**Kick-off memo: clamp-on bench vise for small work**

Jewellers, model makers and electronics hobbyists often work at a kitchen or office table. They need a small bench vise that clamps to the table's edge, holds the work for filing or soldering, and goes back in a drawer afterwards. It is a cheap product, so cost decides wherever function allows. We plan 100,000 a year.

**What it must do**
- Clamp to wooden table tops 10 to 30 mm thick with square edges, without scoring the underside.
- Hold work up to 25 mm thick between jaws at least 30 mm wide.
- Grip with at least 400 N at 25 mm of opening, from a finger force of 30 N on the handle. No tools.
- Keep its setting while the user files or saws.
- Take 1.5 times the forces of that normal tightening, at the table and at the jaws, without a lasting bend.

**Limits**
- Mass no more than 180 g.
- Ships assembled, jaws closed, in a box measuring 100 x 110 x 70 mm inside.
- Used indoors, with damp hands, flux and metal dust. It should not rust in a drawer.

**Who makes it**
We are a general maker of small hand tools. We have a press shop, plastics moulding, machining, a toolroom and an assembly line. Regular suppliers cover castings in several metals, extrusions, forgings, cold-formed and turned parts, springs, standard hardware, heat treatment and finishing.

Please come back with a layout, the alternatives you turned down, and a check against each point above. Say plainly where the design falls short.

---

## What 30 N at the fingertips does

A 70 mm box allows a handle of about 60 mm. Slid to one end, its cap is centred about 39 mm from the jaw screw's axis, so 30 N gives about 1.2 N m. Both screws are M8 x 1.25.

- **Jaw screw, greased, friction 0.12:** thread and shoulder resist with an arm of about 1.25 mm, so it pulls with 1.2 / 0.00125 = 960 N.
- **Table screw, dry, friction 0.25:** the arm is about 2 mm, so it presses with 1.2 / 0.002 = 600 N. Leaving it dry limits the load on the frame.
- **Holding the setting:** the lead angle is atan(1.25 / (π x 7.19)) = 3.2 degrees. The friction angle is 6.8 degrees even when greased, so both screws lock themselves.

The work sits above the jaw screw, 13.25 mm from its axis to the middle of the jaws. Every newton of grip therefore also tips the moving jaw backward, and this shapes the guide.

## Where the handle can swing

| Choice | Option | Result |
|---|---|---|
| Jaw drive | Screw pushes the moving jaw from behind | Loses: its axis would be about 19 mm above the table, and the handle sweeps 44 mm |
| | **Screw pulls the jaw from the front** | The handle turns in free air outside the table's edge |
| Guide | Two steel rods | Loses on cost: two more pieces, and four bores that must line up |
| | **T-rail cast on the plate** | No extra pieces and no milling |
| Frame | Slices of an aluminium extrusion | Loses: the rail's undercuts run across the slice and need milling |
| | Zinc die casting | Loses: about 97 g of aluminium castings would become about 237 g |
| | **Aluminium die casting** | Forms rail, jaw and C-frame in one piece |

## Thirty millimetres of opening on a short rail

The plate runs 72.5 mm from the outside of the post, and the screw's head adds 12.5 mm: 85 mm in all. The rail starts 11 mm beyond the fixed jaw's face and runs to the plate's tip.

The moving jaw opens to 30 mm. At 25 mm, all 10 mm of its thread and 12 to 13 mm of rail are engaged. At 30 mm, 8 mm of thread is left, about six turns.

The rail is 15 mm wide on an 8 mm neck, with 0.1 mm of play on each guiding face. Under load the front of the jaw's lips pulls up under the rail and its heel presses on the plate. Beyond 19 mm of opening the heel passes the plate's tip, and the screw takes a growing share of the tipping moment.

That settles the screw's size. At 25 mm I estimate 540 N of grip, so the moment is 540 x 13.25 = 7.2 N m. If the screw took it all, an M8 core of 6.47 mm would see 270 MPa and an M6 core of 4.77 mm 670 MPa. Cold-worked C10C yields at about 340 MPa. The 6 mm clip groove would reach that limit too, but the rail shares the moment; I estimate about 200 MPa there, or 300 MPa at 1.5 times the force; the rail's share must still be worked out and tested.

## A C-frame that is thin only where it can be

The table presses up on the plate while the screw presses down on the arm. If the table bears above the screw, the lever to the end of the seat's corner radius is 16.5 mm, so the moment is 600 x 16.5 = 9.9 N m. The plate is 25 mm wide and about 6.45 mm thick there, which gives 57 MPa. The R3 corner raises this to an estimated 95 MPa, and to 143 MPa at 1.5 times the force, 900 N, against a yield of 160 MPa. With a plate 1 mm thinner, that corner would reach 192 MPa.

The spine has a wide inner flange, a narrower outer rib and a 1.5 mm web. The web thickens to about 7 mm toward the heel, where the spine is shallowest. The arm is 10.5 mm deep at its throat: at 8.5 mm it would reach an estimated 168 MPa at 900 N, and the added depth brings that down to about 168 x 8.5 / 10.5 = 136 MPa.

At the post's bore, an estimated 760 N of grip gives 760 x 13.25 = 10 N m on a section 7.9 mm wide and 10 mm thick: 76 MPa before the hole's own stress peak, or 114 MPa at 1.5 times the force. The handbook peak factor for such a hole in bending, about 1.8, makes that about 205 MPa, past the yield of 160 MPa, so the post must be widened by an amount still to be worked out.

## A table that must not be scored

A bare screw tip would turn against the wood. A dished pad therefore stands still on the table while the screw turns under it. The screw's tip is a 5 mm solid journal with a thin tube above, and only the tube is rolled over the pad. The pad keeps 0.3 mm of end play, and the rolled lip stays 1.1 mm below the table.

## Pieces and processes at 100,000 a year

| Piece | Material | Process | What it asks of the shape |
|---|---|---|---|
| Body | Aluminium A380, painted | Die cast, parted on the middle plane, one slide; drilled, tapped | Rail undercuts open sideways; 1 degree of draft; threads and guide masked |
| Sliding jaw | Aluminium A380, painted | Die cast along the screw's axis; drilled, tapped | T-slot cored from both ends |
| Jaw screw | C10C, nickel plated | Cold headed, thread rolled, groove turned, cross-drilled | Thread blank of 7.15 mm; radii on the head |
| Table screw | C10C, nickel plated | Cold headed, thread rolled, tip turned and drilled, cross-drilled | Ductile tube at the tip |
| Pad | S355 strip, nickel plated | Blanked, dished, pierced | One thickness, 1.5 mm |
| Handle bar, 2 | C45 wire, nickel plated | Cut, pointed, knurled and grooved by rolling | Stock diameter |
| End cap, 4 | HDPE | Injection moulded | A bead small enough to strip off the core |

The only bought part is an E-clip, DIN 6799 size 6. It sits 0.5 mm off the inside of the post and only works when the jaws open. When they close, the screw's 9.5 mm shoulder bears on the outside of the post.

## Order of assembly

1. Clear the chips, then grease the rail, the jaw's thread and the jaw screw's shoulder.
2. Slide the jaw on from the plate's tip.
3. Pass the jaw screw through the post into the jaw, and press the clip in from the side.
4. Run the table screw up through the boss.
5. Put the pad on and roll the tip over in a press. The anvil is a bridge through the open C-frame and the ram pushes on the screw's head, so the casting carries nothing. The pad can't pass the boss, so this follows step 4.
6. Pass the bars through the heads and press on the caps.
7. Run both screws through their travel.

## Check against the brief

| Target | Verdict |
|---|---|
| Tables 10 to 30 mm | Met: from 0 to about 34 mm |
| Underside not scored | To be tested; the pad doesn't turn on the wood, but its rim, about 48 mm round, presses with 600 / 48 = 12.5 N per mm and can dent softwood, so it first needs a flat or padded face |
| Work to 25 mm, jaws 30 mm wide | Met: 30 mm of opening, about 34 mm of flat face on a 36 mm head |
| 400 N at 25 mm from 30 N | To be tested: estimated 540 N greased, but less than 300 N if the jaw screw runs dry; a grease that lasts in metal dust must be chosen |
| Keeps its setting | To be tested by filing and sawing; at rest both screws lock, 3.2 against 6.8 degrees |
| 1.5 times normal forces | **Missed**, at the roots of the sliding jaw's lips, at the edge of the post's bore, and at the seat's corner if the table screw is oiled; dry, the C-frame holds by estimate, 143 against 160 MPa; the jaw screw isn't shown to hold |
| 180 g | Met by estimate: I aimed at 142 g, and full-size M8 screws and a thicker frame bring it to about 161 g |
| Box 100 x 110 x 70 mm | Met: 85.5 x 96 x 60 mm, bars crosswise and table screw run in |
| No rust | To be tested; nickel on the steel parts, paint on the castings; the blackened clip must become stainless, as blackening barely stops rust |
| Cheap | Not costed, so quotes are needed before release; no milling and one bought part |

**Weak spots: the first two must be cured before release, the others are still open**

Neither cure is in the model yet: it still has the narrower post, the thinner lips, and the rail's head, slot and jaw screw at their lower height.
- In the tightest guide, the roots of the sliding jaw's lips yield at the surface even at normal torque, most of all when the jaws are wide open. The lips must be thicker, by an amount still to be worked out, and the rail's head, the slot and the jaw screw must all rise by as much, to keep the metal under the jaw's thread.
- At 1.5 times normal grip, the edge of the post's bore yields. The post must be wider there.
- Oiling the table screw and tightening it hard can still bend the frame. Oiled, it presses with about 960 N at 30 N on the handle, and the seat's corner is then at about 152 MPa, close to its yield, and at 1.5 times the force at 228 MPa, well past it. The plate must be thicker or the corner's radius larger.
- At 30 mm of opening with the work at the jaws' top edge, grip falls to about 394 N. Forced to 900 N at that opening, the jaw screw starts to yield. A stop nearer 25 mm must be designed.
- Nothing stops the jaw at the open end. Six turns past 30 mm it leaves its thread and slides off the rail, which is also how it goes on. That stop must therefore be fitted after the jaw.
- Draft opens the slot's flanks to about 0.45 mm of play at their loose ends. How far the jaw can swing sideways at 25 mm is still to be worked out.

design.py (build123d, millimetres) builds the pieces and their assembly, and ends with product, the parts list, where each made piece names the folder of its shop programs. Its other words: bodies: what moves as one, the first standing still; joins: how the copies of a body hold; joints: a tree, each at 0 in the pose drawn; holds_by: the pair that keeps a setting, or hand, or load; flexible: thin and springy; stops: copies that meet at the end of a range; couples: gears, screws, belts and cables; order: each copy with the way it comes from, and how far; show: about six seconds of the product at work; stands: false if it is held, hung or bolted down; mounted: what a wall, door or bench holds; set: formed after fitting; comes_out: pulls right out; yearly: how many are made in a year; spec: the ratings, loads, sizes and flows of such a product.

FILE: design.py
"""Miniature clamp-on vise: two aluminium die castings and two cold-headed M8 screws."""

from math import cos, radians, sin, tan

from build123d import *


# Die castings
DRAFT, DRAFT_BLOCK, DRAFT_RIB, DRAFT_INSIDE = 1, 1.5, 2, 3.5
DIE_TILT = 1  # the sliding jaw lies tipped in its die, so that its sole and lips can be parallel
EDGE_R, JAW_EDGE_R, ROOT_R, CORNER_R = 0.6, 0.4, 0.8, 1.2
LAP = 1  # features run this far into each other

# Both threads: ISO metric M8 x 1.25, right hand
THREAD, PITCH, COUNTERSINK = 8, 1.25, 8.6
SCREW_Z = 13

# Jaw heads
JAW_LENGTH, JAW_BOTTOM, JAW_TOP = 12, 22, 30.5
JAW_WIDTH = 36
JAW_Z = (JAW_BOTTOM + JAW_TOP) / 2
GROOVE_DEPTH, PIN_GROOVE_DEPTH = 0.7, 0.5
OPENING = 14
MAX_OPENING = 30

# Body: x from the outside of the post, z from the top of the plate
PLATE_LENGTH, PLATE_WIDTH, PLATE_TIP_R = 72.5, 25, 10
PLATE_END_T, TAPER_X = 5.8, 15
PLATE_T, SEAT_Z, SEAT_R = 6.8, -6.5, 3
POST_T, POST_TOP, POST_ROOT_R, POST_THROAT_R = 10, 20.3, 2, 3
POST_WIDTH, BORE = 16, 8.1
CORE_D, CORE_Z, CORE_DEPTH = 4.5, 3.5, 11  # cores the post's foot from the far side, on its neutral axis
KNEE_X, KNEE_Z, SLOPE_TOP = 3.5, 21.3, 29
FACE_X, FACE_EDGE_R, HEAD_END_R = 22.5, 0.8, 1
JAW_BACK_X = FACE_X - JAW_LENGTH
RAIL_START, RAIL_UNDER, RAIL_TOP, RAIL_NOSE_R = 33.5, 3.3, 6.3, 4
RAIL_WIDTH, RAIL_NECK = 15, 8  # T-section
LIP_ROOT_R = 1  # where the sliding jaw's lips meet its walls, and on the rail's edges that run there
SPINE_X, ARM_TOP, THROAT_R = 22.5, -43.5, 6
ARM_BOTTOM, ARM_FLANGE_T = -54, 3
BACK_X, BACK_ANGLE, HEEL_R = 1, 13, 6.5
FLANGE_WIDTH, FLANGE_T, FLANGE_ROOT_R, RIB_WIDTH, RIB_T = 16, 2.6, 2.5, 12, 2
WEB_T, HEEL_WEB_T, WEB_FLARE_Z = 1.5, 8, -22  # the web thickens toward the heel, where the load is highest
BOSS_X, BOSS_START, BOSS_END, BOSS_R = 42, 36, 50.5, 6

# Sliding jaw: x from its face, z as for the body
BLOCK_START, BLOCK_END, BLOCK_WIDTH, BLOCK_TOP = 11.5, 31, 18.5, 22
BLEND_END, BLEND_R, BLOCK_THROAT_R = 17, 6, 2
FOOT_WIDTH, FOOT_BOTTOM, FOOT_TOP, FOOT_R, SHOULDER_TOP = 24, -0.8, 9, 2.5, 10.5
GUIDE_PLAY, LIP_BEVEL = 0.1, 0.6  # T-slot: play on each face
NUT_L, RECESS_WALL, RECESS_R = 10, 2.2, 2  # behind its thread the block is cored out down to the slot

# Both screws
HEAD_L, HEAD_R, POINT, BLANK_D, RUN_OUT = 9.5, 0.8, 0.4, 7.15, 2

# Jaw screw: z from the outside of the post toward the tip
JAW_HEAD_D, CROWN, NECK_L = 11.5, 0.6, 3
NECK_D = 9.5
SHANK_D, SHANK_END, CONE_END, THREAD_START = 8, 18.5, 20, 22
JAW_SCREW_L = 72
JAW_BAR_Z = -NECK_L - (HEAD_L - CROWN) / 2

# E-clip DIN 6799 size 6, and its groove
CLIP_D, CLIP_T = 12, 0.7
CLIP_GROOVE_D, CLIP_GROOVE_W, CLIP_MOUTH = 6, 0.75, 5.3
END_PLAY = 0.5
CLIP_X = POST_T + END_PLAY

# Table screw: z from the end of its head
TABLE_HEAD_D, TABLE_SCREW_L, TABLE_BAR_Z = 10, 56, HEAD_L / 2
TIP_D, TIP_L = 5, 1.8  # solid journal for the pad
TUBE_BORE, TUBE_L, DRILL_ANGLE, RIVET_D, RIVET_H = 4, 1.5, 140, 6.6, 0.5  # hollow end, rolled over the pad
TABLE_GAP = 23

# Pad
PAD_D, PAD_H, PAD_ANGLE, PAD_BEND_R, PAD_RIM_R = 17, 3.4, 30, 4.5, 0.4
PAD_T, PAD_HOLE = 1.5, 5.3

# Handles
BAR_D, BAR_L, BAR_CHAMFER, CROSS_HOLE = 3.5, 56, 0.4, 4
RING_AT, RING_W, RING_D = 8.6, 0.7, 3.1  # a rolled groove, so far from each end
CAP_D, CAP_L, CAP_DOME_R = 6.2, 10, 2.9
CAP_BORE, CAP_DEPTH, CAP_LEAD, KNURL_L = 3.4, 8, 0.3, 5  # the caps are pressed onto knurled ends
BEAD_AT, BEAD_D = 6, 3.25  # a second groove, in which a bead of the cap catches
JAW_BAR_ANGLE, JAW_BAR_OUT = 30, 10
TABLE_BAR_ANGLE, TABLE_BAR_OUT = 13, 14.5


def outline(*corners):
    """A sketch through the corners (u, v) or (u, v, radius)."""
    with BuildSketch() as sketch:
        Polygon(*[corner[:2] for corner in corners], align=None)
        for u, v, radius in (corner for corner in corners if len(corner) == 3):
            fillet(sketch.vertices().sort_by_distance((u, v, 0))[0], radius)
    return sketch.sketch


def oblong(u0, u1, v0, v1, radius=CORNER_R):
    """A rounded rectangle between two pairs of limits."""
    return outline((u0, v0, radius), (u1, v0, radius), (u1, v1, radius), (u0, v1, radius))


def symmetric(*half):
    """A sketch through the corners of one half, and their mirror images about the v axis."""
    return outline(*half, *[(-u, *rest) for u, *rest in reversed(half) if u])


def slope(run, angle=DRAFT):
    """How far a drafted face leans over a run."""
    return run * tan(radians(angle))


def drafted(sketch, plane, depth, angle=DRAFT, edge=EDGE_R):
    """A sketch raised from a plane with draft, its far edges rounded."""
    pull = Axis(plane.origin, plane.z_dir)
    with BuildPart() as block:
        extrude(plane * sketch, depth, dir=plane.z_dir)
        draft(block.faces() - block.faces().filter_by(pull), plane, angle)
        if edge:
            fillet(block.faces().sort_by(pull)[-1].edges(), edge)
    return block.part


def near_face(part):
    return part.faces().sort_by(Axis.Y)[0]


def throat():
    """The inside of the C-frame: the flat seat on the table, the spine and the arm's top, with draft toward the tip."""
    end = PLATE_LENGTH + LAP
    lean = slope(end - SPINE_X)
    return Plane.XZ * outline((end, SEAT_Z + lean), (SPINE_X, SEAT_Z, SEAT_R),
                              (SPINE_X, ARM_TOP, THROAT_R), (end, ARM_TOP - lean))


def half_plate():
    """The plate that lies on the table, with its rounded tip and flat seat."""
    side = outline((0, -PLATE_END_T, CORNER_R), (TAPER_X, -PLATE_T, PLATE_TIP_R), (SPINE_X, -PLATE_T, PLATE_TIP_R),
                   (PLATE_LENGTH, slope(PLATE_LENGTH - SPINE_X) - PLATE_T), (PLATE_LENGTH, 0), (0, 0, CORNER_R))
    with BuildPart() as plate:
        add(drafted(side, Plane.XZ, PLATE_WIDTH / 2, edge=0))
        fillet(near_face(plate).edges().sort_by(Axis.X)[-1], PLATE_TIP_R)
        fillet(near_face(plate).edges().sort_by(Axis.X)[0], EDGE_R)
        extrude(throat(), PLATE_WIDTH, both=True, mode=Mode.SUBTRACT)
    return plate.part


def half_rail():
    """The T-rail, which rises from the plate in a blend."""
    toe, neck, edge = RAIL_START - RAIL_NOSE_R - LAP, RAIL_NECK / 2, RAIL_WIDTH / 2
    side = outline((toe, -LAP), (toe, 0), (RAIL_START, 0, RAIL_NOSE_R), (RAIL_START, RAIL_TOP, CORNER_R),
                   (PLATE_LENGTH, RAIL_TOP), (PLATE_LENGTH, -LAP))
    section = symmetric((neck + LAP, -LAP), (neck + LAP, -slope(neck + LAP)), (neck, -slope(neck), ROOT_R),
                        (neck, RAIL_UNDER + slope(neck), ROOT_R), (edge, RAIL_UNDER + slope(edge), LIP_ROOT_R),
                        (edge, RAIL_TOP - slope(edge), EDGE_R), (0, RAIL_TOP))
    with BuildPart() as rail:
        add(drafted(side, Plane.XZ, PLATE_WIDTH / 2, edge=0))
        fillet(near_face(rail).edges().sort_by(Axis.X)[-1], PLATE_TIP_R)
        extrude(Plane.YZ * section, PLATE_LENGTH + LAP, dir=(1, 0, 0), mode=Mode.INTERSECT)
    return rail.part


def half_c_frame():
    """Spine and arm: a web between the inner flange, which ends in the boss, and the outer rib."""
    top, rib_z = -PLATE_T / 2, ARM_BOTTOM + RIB_T
    flange_x, flange_z = SPINE_X - FLANGE_T, ARM_TOP - ARM_FLANGE_T
    root_x = flange_x - FLANGE_ROOT_R - LAP

    def back(z, inset=0):
        lean = radians(BACK_ANGLE)
        return BACK_X - (z + PLATE_END_T) * tan(lean) + inset / cos(lean), z

    flange = outline((BOSS_END, top), (BOSS_END, ARM_BOTTOM), (BOSS_START, ARM_BOTTOM),
                     (BOSS_START, flange_z, CORNER_R), (flange_x, flange_z, THROAT_R + FLANGE_T),
                     (flange_x, -PLATE_T, FLANGE_ROOT_R), (root_x, -PLATE_T), (root_x, top))
    rib = outline(back(top), (*back(ARM_BOTTOM), HEEL_R), (BOSS_X, ARM_BOTTOM), (BOSS_X, rib_z),
                  (*back(rib_z, RIB_T), HEEL_R - RIB_T), back(top, RIB_T))
    web = outline(back(top, LAP), (*back(rib_z - LAP, LAP), HEEL_R - LAP), (BOSS_X, rib_z - LAP), (BOSS_X, flange_z + LAP),
                  (flange_x + LAP, flange_z + LAP, THROAT_R + LAP), (flange_x + LAP, top))
    with BuildPart() as wedge:
        with BuildSketch(Plane.YZ):
            with BuildLine():
                flank = TangentArc((-WEB_T / 2, WEB_FLARE_Z), (-HEEL_WEB_T / 2, ARM_BOTTOM), tangent=(0, -1))
                Polyline(flank @ 1, (0, ARM_BOTTOM), (0, top), (-WEB_T / 2, top), flank @ 0)
            make_face()
        extrude(amount=BOSS_END)
        extrude(Plane.XZ * web, HEEL_WEB_T, both=True, mode=Mode.INTERSECT)
    with BuildPart() as frame:
        add(drafted(flange, Plane.XZ, FLANGE_WIDTH / 2, edge=0))
        fillet(near_face(frame).edges().sort_by(Axis.X)[-1], BOSS_R)
        extrude(throat(), PLATE_WIDTH, both=True, mode=Mode.SUBTRACT)
        fillet(near_face(frame).edges().filter_by_position(Axis.Z, ARM_BOTTOM, -PLATE_T - LAP / 2)
               .filter_by_position(Axis.X, 0, BOSS_X), EDGE_R)
        add(drafted(rib, Plane.XZ, RIB_WIDTH / 2, DRAFT_RIB))
        add(wedge.part)
    return frame.part


def face_grooves(x):
    """The crossed V-grooves in a jaw face at x."""
    with BuildPart() as grooves:
        with BuildSketch(Plane.XZ), Locations((x, JAW_Z)):
            RegularPolygon(GROOVE_DEPTH, 4)
        extrude(amount=JAW_WIDTH, both=True)
        with BuildSketch(Plane.XY.offset(JAW_BOTTOM)), Locations((x, 0)):
            RegularPolygon(PIN_GROOVE_DEPTH, 4)
        extrude(amount=JAW_LENGTH)
    return grooves.part


def fixed_head():
    """The fixed jaw's head, drafted toward its ends except on the face, which is flat."""
    with BuildPart() as head:
        add(drafted(oblong(JAW_BACK_X, FACE_X + JAW_LENGTH, JAW_BOTTOM, JAW_TOP), Plane.XZ, JAW_WIDTH / 2, edge=HEAD_END_R))
        mirror(about=Plane.XZ)
        split(bisect_by=Plane.YZ.offset(FACE_X), keep=Keep.BOTTOM)
        fillet(head.faces().sort_by(Axis.X)[-1].edges(), FACE_EDGE_R)
        add(face_grooves(FACE_X), mode=Mode.SUBTRACT)
    return head.part


def post_core():
    """The blind hole that keeps the post's foot from freezing porous."""
    with BuildSketch() as mouth, Locations((POST_T / 2, CORE_Z)):
        Circle(CORE_D / 2)
    return drafted(mouth.sketch, Plane.XZ.offset(-POST_WIDTH / 2), CORE_DEPTH, DRAFT_INSIDE, CORNER_R)


def make_body_casting():
    """The body as it leaves the die, which parts on its middle plane."""
    toe, brow = POST_T + 2 * POST_ROOT_R, POST_T + 2 * POST_THROAT_R
    post = outline((0, -PLATE_T / 2), (toe, -PLATE_T / 2), (toe, 0), (POST_T, 0, POST_ROOT_R),
                   (POST_T, JAW_BOTTOM, POST_THROAT_R), (brow, JAW_BOTTOM), (brow, SLOPE_TOP), (JAW_BACK_X, SLOPE_TOP),
                   (KNEE_X, KNEE_Z, CORNER_R), (0, POST_TOP, CORNER_R))
    with BuildPart() as body:
        # Plate and C-frame, blended at the rib's root and all round the web
        add([half_plate(), half_c_frame()])
        fillet(body.edges().sort_by_distance((BACK_X + RIB_T / 2, -RIB_WIDTH / 2, -PLATE_END_T))[0], ROOT_R)
        fillet(body.edges().sort_by_distance((SPINE_X - FLANGE_T, -WEB_T / 2, WEB_FLARE_Z + LAP))[0], ROOT_R)
        # Rail, post and fixed jaw
        add(half_rail())
        add(drafted(post, Plane.XZ, POST_WIDTH / 2))
        mirror(about=Plane.XZ)
        add(fixed_head())
        add(post_core(), mode=Mode.SUBTRACT)
    return body.part


def make_body():
    with BuildPart() as body:
        add(make_body_casting())
        # Bore for the jaw screw, and M8 for the table screw
        with Locations(Plane((0, 0, SCREW_Z), z_dir=(-1, 0, 0))):
            Hole(BORE / 2, POST_T)
        with Locations(Plane((BOSS_X, 0, ARM_BOTTOM), z_dir=(0, 0, -1))):
            CounterSinkHole(THREAD / 2, COUNTERSINK / 2, ARM_TOP - ARM_BOTTOM, 90)
    return body.part


def forward(x):
    """The plane across the sliding jaw at x, looking toward its face."""
    return Plane((x, 0, 0), x_dir=(0, -1, 0), z_dir=(-1, 0, 0))


def slot_head():
    """The wide part of the T-slot. Its floor, the lips, is parallel to the rail's underside; its flanks guide at the front."""
    neck, edge, roof = RAIL_NECK / 2 + GUIDE_PLAY, RAIL_WIDTH / 2 + GUIDE_PLAY, RAIL_TOP + GUIDE_PLAY
    lip, front = RAIL_UNDER - GUIDE_PLAY, Plane.YZ.offset(BLOCK_START)
    section = symmetric((neck, lip - LIP_BEVEL), (neck + LIP_BEVEL, lip + slope(neck + LIP_BEVEL)),
                        (edge, lip + slope(edge)), (edge, roof))
    with BuildPart() as slot:
        extrude(front * section, BLOCK_END - BLOCK_START, dir=front.z_dir)
        draft(slot.faces().filter_by(Axis.Y), front, -DRAFT)
        draft(slot.faces().sort_by(Axis.Z)[-1], front, -DRAFT - DIE_TILT)
        corners = slot.edges().filter_by(lambda corner: abs(corner.center().Y) > edge).sort_by(SortBy.LENGTH)[-4:]
        fillet(corners.sort_by(Axis.Z)[:2], LIP_ROOT_R)
        fillet(corners.sort_by(Axis.Z)[2:], JAW_EDGE_R)
    return slot.part


def slot_neck():
    """The neck of the T-slot and the room under the sole, which is parallel to the plate; the neck's flanks guide at the rear."""
    neck, edge, rear = RAIL_NECK / 2 + GUIDE_PLAY, JAW_WIDTH / 2, forward(BLOCK_END)
    section = symmetric((edge, -FOOT_TOP), (edge, GUIDE_PLAY - slope(edge)),
                        (neck + LIP_BEVEL, GUIDE_PLAY - slope(neck + LIP_BEVEL)), (neck, LIP_BEVEL), (neck, RAIL_UNDER))
    with BuildPart() as slot:
        extrude(rear * section, BLOCK_END - BLOCK_START, dir=rear.z_dir)
        draft(slot.faces().filter_by(Axis.Y), rear, -DRAFT)
    return slot.part


def make_sliding_jaw_casting():
    """The jaw as it leaves the die, which opens along the screw and parts where head and block meet."""
    section = symmetric((FOOT_WIDTH / 2, FOOT_BOTTOM, FOOT_R), (FOOT_WIDTH / 2, FOOT_TOP, CORNER_R),
                        (BLOCK_WIDTH / 2, SHOULDER_TOP, CORNER_R), (BLOCK_WIDTH / 2, JAW_TOP))
    fall = slope(BLOCK_END - BLEND_END)
    side = outline((BLOCK_START, -LAP), (BLOCK_END, -LAP), (BLOCK_END, BLOCK_TOP - fall),
                   (BLEND_END, BLOCK_TOP, BLEND_R), (BLOCK_START, JAW_TOP - LAP))
    inner = BLOCK_WIDTH / 2 - RECESS_WALL
    recess = oblong(-inner, inner, RAIL_UNDER, BLOCK_TOP - RECESS_WALL, RECESS_R)
    with BuildPart() as block:
        add(drafted(section, Plane.YZ.offset(BLOCK_START), BLOCK_END - BLOCK_START, DRAFT_BLOCK, edge=0))
        extrude(Plane.XZ * side, JAW_WIDTH, both=True, mode=Mode.INTERSECT)
        top = block.edges().filter_by_position(Axis.Z, BLOCK_TOP - LAP, JAW_TOP)
        fillet(top.filter_by_position(Axis.X, BLOCK_START + LAP, BLOCK_END - LAP), CORNER_R)
        fillet(block.faces().sort_by(Axis.X)[-1].edges(), JAW_EDGE_R)
        add(drafted(recess, forward(BLOCK_END), BLOCK_END - BLOCK_START - NUT_L, DRAFT_INSIDE, ROOT_R), mode=Mode.SUBTRACT)
    with BuildPart() as jaw:
        head = oblong(-JAW_WIDTH / 2, JAW_WIDTH / 2, JAW_BOTTOM, JAW_TOP)
        add(drafted(head, forward(JAW_LENGTH), JAW_LENGTH, DRAFT + DIE_TILT, JAW_EDGE_R))
        fillet(jaw.faces().sort_by(Axis.X)[-1].edges(), JAW_EDGE_R)
        add(block.part)
        fillet(jaw.edges().filter_by(Axis.Y).sort_by_distance((BLOCK_START, 0, JAW_BOTTOM))[0], BLOCK_THROAT_R)
        add([slot_head(), slot_neck(), face_grooves(0)], mode=Mode.SUBTRACT)
    return jaw.part


def make_sliding_jaw():
    with BuildPart() as jaw:
        add(make_sliding_jaw_casting())
        with Locations(Plane((BLOCK_START, 0, SCREW_Z), z_dir=(-1, 0, 0))):
            CounterSinkHole(THREAD / 2, COUNTERSINK / 2, BLOCK_END - BLOCK_START, 90)
    return jaw.part


def turned(section):
    """A half section (radius, z) revolved about z."""
    with BuildPart() as piece:
        revolve(Plane.XZ * section, Axis.Z)
    return piece.part


def rolled(r, start, end):
    """Corners of a thread that is rolled up from the blank, with its point."""
    step = [(r, start)] if r > BLANK_D / 2 else []
    return step + [(r, end - POINT), (r - POINT, end)]


def jaw_screw_section(thread_d=THREAD):
    """The screw as headed and rolled, before its groove is turned."""
    end, r = -NECK_L - HEAD_L, thread_d / 2
    with BuildSketch() as section:
        with BuildLine():
            crown = TangentArc((0, end), (JAW_HEAD_D / 2, end + CROWN), tangent=(1, 0))
            Polyline(crown @ 1, (JAW_HEAD_D / 2, -NECK_L), (NECK_D / 2, -NECK_L), (NECK_D / 2, 0),
                     (SHANK_D / 2, 0), (SHANK_D / 2, SHANK_END), (BLANK_D / 2, CONE_END),
                     (BLANK_D / 2, THREAD_START), *rolled(r, THREAD_START, JAW_SCREW_L), (0, JAW_SCREW_L), crown @ 0)
        make_face()
        fillet(section.vertices().group_by(Axis.X)[-1], HEAD_R)
    return section.sketch


def make_jaw_screw():
    with BuildPart() as screw:
        add(turned(jaw_screw_section()))
        with BuildSketch(Plane.XY.offset(CLIP_X)):
            Circle(JAW_HEAD_D / 2)
            Circle(CLIP_GROOVE_D / 2, mode=Mode.SUBTRACT)
        extrude(amount=CLIP_GROOVE_W, mode=Mode.SUBTRACT)
        with Locations(Plane((0, 0, JAW_BAR_Z), z_dir=(1, 0, 0))):
            Hole(CROSS_HOLE / 2)
    return screw.part


def table_screw_corners(thread_d, end):
    """Head and thread of the table screw, as (radius, z)."""
    start = HEAD_L + RUN_OUT
    return [(0, 0), (TABLE_HEAD_D / 2, 0, HEAD_R), (TABLE_HEAD_D / 2, HEAD_L, HEAD_R), (BLANK_D / 2, HEAD_L),
            (BLANK_D / 2, start), *rolled(thread_d / 2, start, end)]


def make_table_screw(riveted=True):
    """Only the thin tube at the tip rolls over; the solid journal under it keeps the pad loose."""
    journal, r = TABLE_SCREW_L + TIP_L, TUBE_BORE / 2
    lip = [(TIP_D / 2, journal), (RIVET_D / 2, journal), (RIVET_D / 2, journal + RIVET_H, RIVET_H / 2), (r, journal + RIVET_H)]
    tube = [(TIP_D / 2, journal + TUBE_L), (r, journal + TUBE_L)]
    section = outline(*table_screw_corners(THREAD, TABLE_SCREW_L), (TIP_D / 2, TABLE_SCREW_L), *(lip if riveted else tube),
                      (r, journal), (0, journal - slope(r, 90 - DRILL_ANGLE / 2)))
    with BuildPart() as screw:
        add(turned(section))
        with Locations(Plane((0, 0, TABLE_BAR_Z), z_dir=(1, 0, 0))):
            Hole(CROSS_HOLE / 2)
    return screw.part


def pad_faces(beyond=0):
    """The pad's underside and top as (radius, z): the bend, then the blanked edge, or a point so far `beyond` it."""
    a = radians(PAD_ANGLE)
    rise = PAD_H - PAD_T * cos(a) + PAD_RIM_R * (sin(a) + cos(a) - 1)
    bend, r, z = PAD_D / 2 - rise / tan(a), PAD_D / 2 + beyond * cos(a), rise + beyond * sin(a)
    return ([(bend, 0, PAD_BEND_R), (r, z)],
            [(bend - PAD_T * tan(a / 2), PAD_T, PAD_BEND_R - PAD_T), (r - PAD_T * sin(a), z + PAD_T * cos(a))])


def make_pad():
    """A dished washer of one thickness, with its blanked edge rounded where it meets the table."""
    (under, outer), (top, rim) = pad_faces()
    with BuildPart() as pad:
        add(turned(outline((0, 0), under, outer, (*rim, PAD_RIM_R), top, (0, PAD_T))))
        Hole(PAD_HOLE / 2)
    return pad.part

def ring_places():
    """The middles of the grooves along a bar."""
    return [side * (BAR_L / 2 - at) for side in (-1, 1) for at in (BEAD_AT, RING_AT)]


def make_handle_bar():
    with BuildPart() as bar:
        Cylinder(BAR_D / 2, BAR_L)
        chamfer(bar.edges().filter_by(GeomType.CIRCLE), BAR_CHAMFER)
        with BuildSketch(Plane.XZ), Locations([(RING_D / 2, z) for z in ring_places()]):
            Rectangle(BAR_D, RING_W, align=(Align.MIN, Align.CENTER))
        revolve(axis=Axis.Z, mode=Mode.SUBTRACT)
    return bar.part

def cap_bore():
    """The hollow of a cap: a lead-in, then the bore with its bead."""
    r, bead = CAP_BORE / 2, CAP_DEPTH - BEAD_AT
    return turned(outline((0, 0), (r + CAP_LEAD, 0), (r, CAP_LEAD), (r, bead - RING_W / 2), (BEAD_D / 2, bead),
                          (r, bead + RING_W / 2), (r, CAP_DEPTH), (0, CAP_DEPTH)))


def make_end_cap():
    r = CAP_D / 2
    with BuildPart() as cap:
        add(turned(outline((0, 0), (r, 0), (r - slope(CAP_L), CAP_L, CAP_DOME_R), (0, CAP_L))))
        add(cap_bore(), mode=Mode.SUBTRACT)
    return cap.part


def make_clip():
    with BuildPart() as clip:
        with BuildSketch():
            Circle(CLIP_D / 2)
            Circle(CLIP_GROOVE_D / 2, mode=Mode.SUBTRACT)
            Rectangle(CLIP_D, CLIP_MOUTH, align=(Align.MIN, Align.CENTER), mode=Mode.SUBTRACT)
        extrude(amount=CLIP_T)
    return clip.part


# Places in the product
PAD_TOP = TABLE_SCREW_L + PAD_H
BOSS_TOP = ARM_TOP - slope(BOSS_X - THREAD / 2 - SPINE_X)
PLATE_Z = PAD_TOP + TABLE_GAP - SEAT_Z - slope(BOSS_X - PAD_D / 2 - SPINE_X)
BAR_FREE = BAR_L / 2 - CAP_DEPTH
JAW_BAR_TRAVEL, TABLE_BAR_TRAVEL = BAR_FREE - JAW_HEAD_D / 2, BAR_FREE - TABLE_HEAD_D / 2
PAD_DROP = TABLE_SCREW_L - PLATE_Z - BOSS_TOP
DEGREES_PER_MM = 360 / PITCH

if __name__ == "__main__":
    frame = Location((0, 0, PLATE_Z))
    jaw_axis = frame * Location((0, 0, SCREW_Z)) * Rot(Y=90)
    jaw_screw = jaw_axis * Rot(Z=-JAW_BAR_ANGLE)
    table_screw = Location((BOSS_X, 0, 0), (0, 0, TABLE_BAR_ANGLE))
    bars = [jaw_screw * Location((JAW_BAR_OUT, 0, JAW_BAR_Z), (0, 90, 0)),
            table_screw * Location((TABLE_BAR_OUT, 0, TABLE_BAR_Z), (0, 90, 0))]
    ends = [Rot(X=turn) * Pos(Z=BAR_FREE) for turn in (0, 180)]
    bar, cap = make_handle_bar(), make_end_cap()
    assembly = Compound(children=[
        frame * make_body(),  # Body-1
        frame * Location((FACE_X + OPENING, 0, 0)) * make_sliding_jaw(),  # Sliding jaw-1
        jaw_screw * make_jaw_screw(),  # Jaw screw-1
        jaw_axis * Location((0, 0, CLIP_X), (0, 0, 90)) * make_clip(),  # Retaining clip-1
        table_screw * make_table_screw(),  # Table screw-1
        table_screw * Location((0, 0, TABLE_SCREW_L)) * make_pad(),  # Pad-1
        *[place * bar for place in bars],  # Handle bar
        *[place * end * cap for place in bars for end in ends],  # End cap
    ])


def m8(male, start, end):
    return [{"male": male, "d": THREAD, "pitch": PITCH, "from": start, "to": end}]


SCREW_AT = [0, 0, PLATE_Z + SCREW_Z]
JAW_BAR_WAY = [0, -sin(radians(JAW_BAR_ANGLE)), -cos(radians(JAW_BAR_ANGLE))]
TABLE_BAR_WAY = [cos(radians(TABLE_BAR_ANGLE)), sin(radians(TABLE_BAR_ANGLE)), 0]
SHUT, OPEN = OPENING * DEGREES_PER_MM, (OPENING - MAX_OPENING) * DEGREES_PER_MM
PAD_UP, PAD_DOWN = TABLE_GAP * DEGREES_PER_MM, -PAD_DROP * DEGREES_PER_MM
CASTING = {"material": "aluminium A380", "finish": "#9a9fa6 paint"}
HEADED = {"material": "cold-heading steel C10C", "finish": "nickel"}

product = {
    "name": "Miniature clamp-on vise",
    "yearly": 100000,
    "pieces": {
        "Body": {"folder": "body", **CASTING, "threads": m8(False, [BOSS_X, 0, ARM_BOTTOM], [BOSS_X, 0, BOSS_TOP])},
        "Sliding jaw": {"folder": "sliding_jaw", **CASTING,
                        "threads": m8(False, [BLOCK_START, 0, SCREW_Z], [BLOCK_START + NUT_L, 0, SCREW_Z])},
        "Jaw screw": {"folder": "jaw_screw", **HEADED, "threads": m8(True, [0, 0, THREAD_START], [0, 0, JAW_SCREW_L])},
        "Table screw": {"folder": "table_screw", **HEADED, "set": True,
                        "threads": m8(True, [0, 0, HEAD_L + RUN_OUT], [0, 0, TABLE_SCREW_L])},
        "Pad": {"folder": "pad", "material": "structural steel S355", "finish": "nickel"},
        "Handle bar": {"folder": "handle_bar", "material": "steel C45", "finish": "nickel"},  # cold-drawn wire
        "End cap": {"folder": "end_cap", "material": "HDPE", "finish": "#d8281e plastic"},
        "Retaining clip": {"bought": "DIN6799 6", "finish": "blackened steel", "flexible": True},
    },
    "bodies": {
        "frame": ["Body-1"],
        "jaw": ["Sliding jaw-1"],
        "jaw screw": ["Jaw screw-1", "Retaining clip-1"],
        "jaw handle": ["Handle bar-1", "End cap-1", "End cap-2"],
        "table screw": ["Table screw-1"],
        "table handle": ["Handle bar-2", "End cap-3", "End cap-4"],
        "pad": ["Pad-1"],
    },
    "joins": [["Retaining clip-1", "Jaw screw-1", "snap"],
              ["End cap-1", "Handle bar-1", "press"], ["End cap-2", "Handle bar-1", "press"],
              ["End cap-3", "Handle bar-2", "press"], ["End cap-4", "Handle bar-2", "press"]],
    "joints": [
        # The jaw screw also floats by its end play between shoulder and clip
        {"name": "tighten", "type": "hinge", "on": "frame", "moves": "jaw screw", "at": SCREW_AT, "axis": [1, 0, 0],
         "range": [OPEN, SHUT]},
        # There is no stop at the open end: six turns past the range the jaw leaves its thread, and then slides off the rail
        {"name": "jaw", "type": "slide", "on": "frame", "moves": "jaw", "at": SCREW_AT, "axis": [1, 0, 0],
         "range": [-OPENING, MAX_OPENING - OPENING], "comes_out": True},
        # Both bars are also free to spin in their holes
        {"name": "jaw bar", "type": "slide", "on": "jaw screw", "moves": "jaw handle", "at": [JAW_BAR_Z, 0, SCREW_AT[2]],
         "axis": JAW_BAR_WAY, "range": [-JAW_BAR_TRAVEL - JAW_BAR_OUT, JAW_BAR_TRAVEL - JAW_BAR_OUT], "holds_by": "posed"},
        # The table screw runs dry, so that a hand gives it about 600 N; the jaw screw and the rail are greased
        {"name": "clamp", "type": "screw", "on": "frame", "moves": "table screw", "at": [BOSS_X, 0, 0], "axis": [0, 0, 1],
         "pitch": PITCH, "range": [PAD_DOWN, PAD_UP]},
        {"name": "table bar", "type": "slide", "on": "table screw", "moves": "table handle", "at": [BOSS_X, 0, TABLE_BAR_Z],
         "axis": TABLE_BAR_WAY, "range": [-TABLE_BAR_TRAVEL - TABLE_BAR_OUT, TABLE_BAR_TRAVEL - TABLE_BAR_OUT]},
        # The pad also rocks a few degrees under its rivet head
        {"name": "pad swivel", "type": "hinge", "on": "table screw", "moves": "pad", "at": [BOSS_X, 0, TABLE_SCREW_L],
         "axis": [0, 0, 1]},
    ],
    "couples": [{"follows": "jaw", "drive": "tighten", "ratio": -1 / DEGREES_PER_MM, "between": ["Sliding jaw-1", "Jaw screw-1"]}],
    "stops": [
        {"joint": "jaw", "at": -OPENING, "between": ["Sliding jaw-1", "Body-1"]},
        {"joint": "clamp", "at": PAD_UP, "between": ["Pad-1", "Body-1"]},
        {"joint": "clamp", "at": PAD_DOWN, "between": ["Pad-1", "Body-1"]},
        {"joint": "jaw bar", "at": JAW_BAR_TRAVEL - JAW_BAR_OUT, "between": ["End cap-2", "Jaw screw-1"]},
        {"joint": "jaw bar", "at": -JAW_BAR_TRAVEL - JAW_BAR_OUT, "between": ["End cap-1", "Jaw screw-1"]},
        {"joint": "table bar", "at": TABLE_BAR_TRAVEL - TABLE_BAR_OUT, "between": ["End cap-4", "Table screw-1"]},
        {"joint": "table bar", "at": -TABLE_BAR_TRAVEL - TABLE_BAR_OUT, "between": ["End cap-3", "Table screw-1"]},
    ],
    "order": [
        {"put": ["Body-1"]},
        {"put": ["Sliding jaw-1"], "from": [1, 0, 0], "travel": 40},
        {"put": ["Jaw screw-1"], "from": [-1, 0, 0], "travel": 75},  # screwed in, as is the table screw
        {"put": ["Retaining clip-1"], "from": [0, -1, 0], "travel": 25},
        {"put": ["Table screw-1"], "from": [0, 0, -1], "travel": 30},
        # The tip is rolled over in a press: the ram pushes on the screw's head, the anvil is a bridge across the open C-frame
        {"put": ["Pad-1"], "path": [[0, 0, 6], [25, 0, 0]]},
        {"put": ["Handle bar-1"], "from": JAW_BAR_WAY, "travel": 30},
        {"put": ["End cap-1"], "from": JAW_BAR_WAY, "travel": 12},
        {"put": ["End cap-2"], "from": [-v for v in JAW_BAR_WAY], "travel": 12},
        {"put": ["Handle bar-2"], "from": TABLE_BAR_WAY, "travel": 30},
        {"put": ["End cap-3"], "from": TABLE_BAR_WAY, "travel": 12},
        {"put": ["End cap-4"], "from": [-v for v in TABLE_BAR_WAY], "travel": 12},
    ],
    "show": [
        {"move": {"clamp": 6 * 360}, "seconds": 1.5},
        {"move": {"tighten": SHUT}, "seconds": 2},
        {"move": {"tighten": OPEN}, "seconds": 3},
    ],
    "stands": False,
    "mounted": ["Body-1"],  # the table is gripped between the body and the pad
    "spec": {"grams": 161,  # with full-size M8 screws; 7 more as drawn with plain threads
             "work": [{"drive": "tighten", "by": "finger", "out": "jaw", "travel": MAX_OPENING, "newtons": 400}],
             "loads": [{"joint": "tighten", "newton_metres": 1.2}, {"joint": "clamp", "newton_metres": 1.2}]},
}
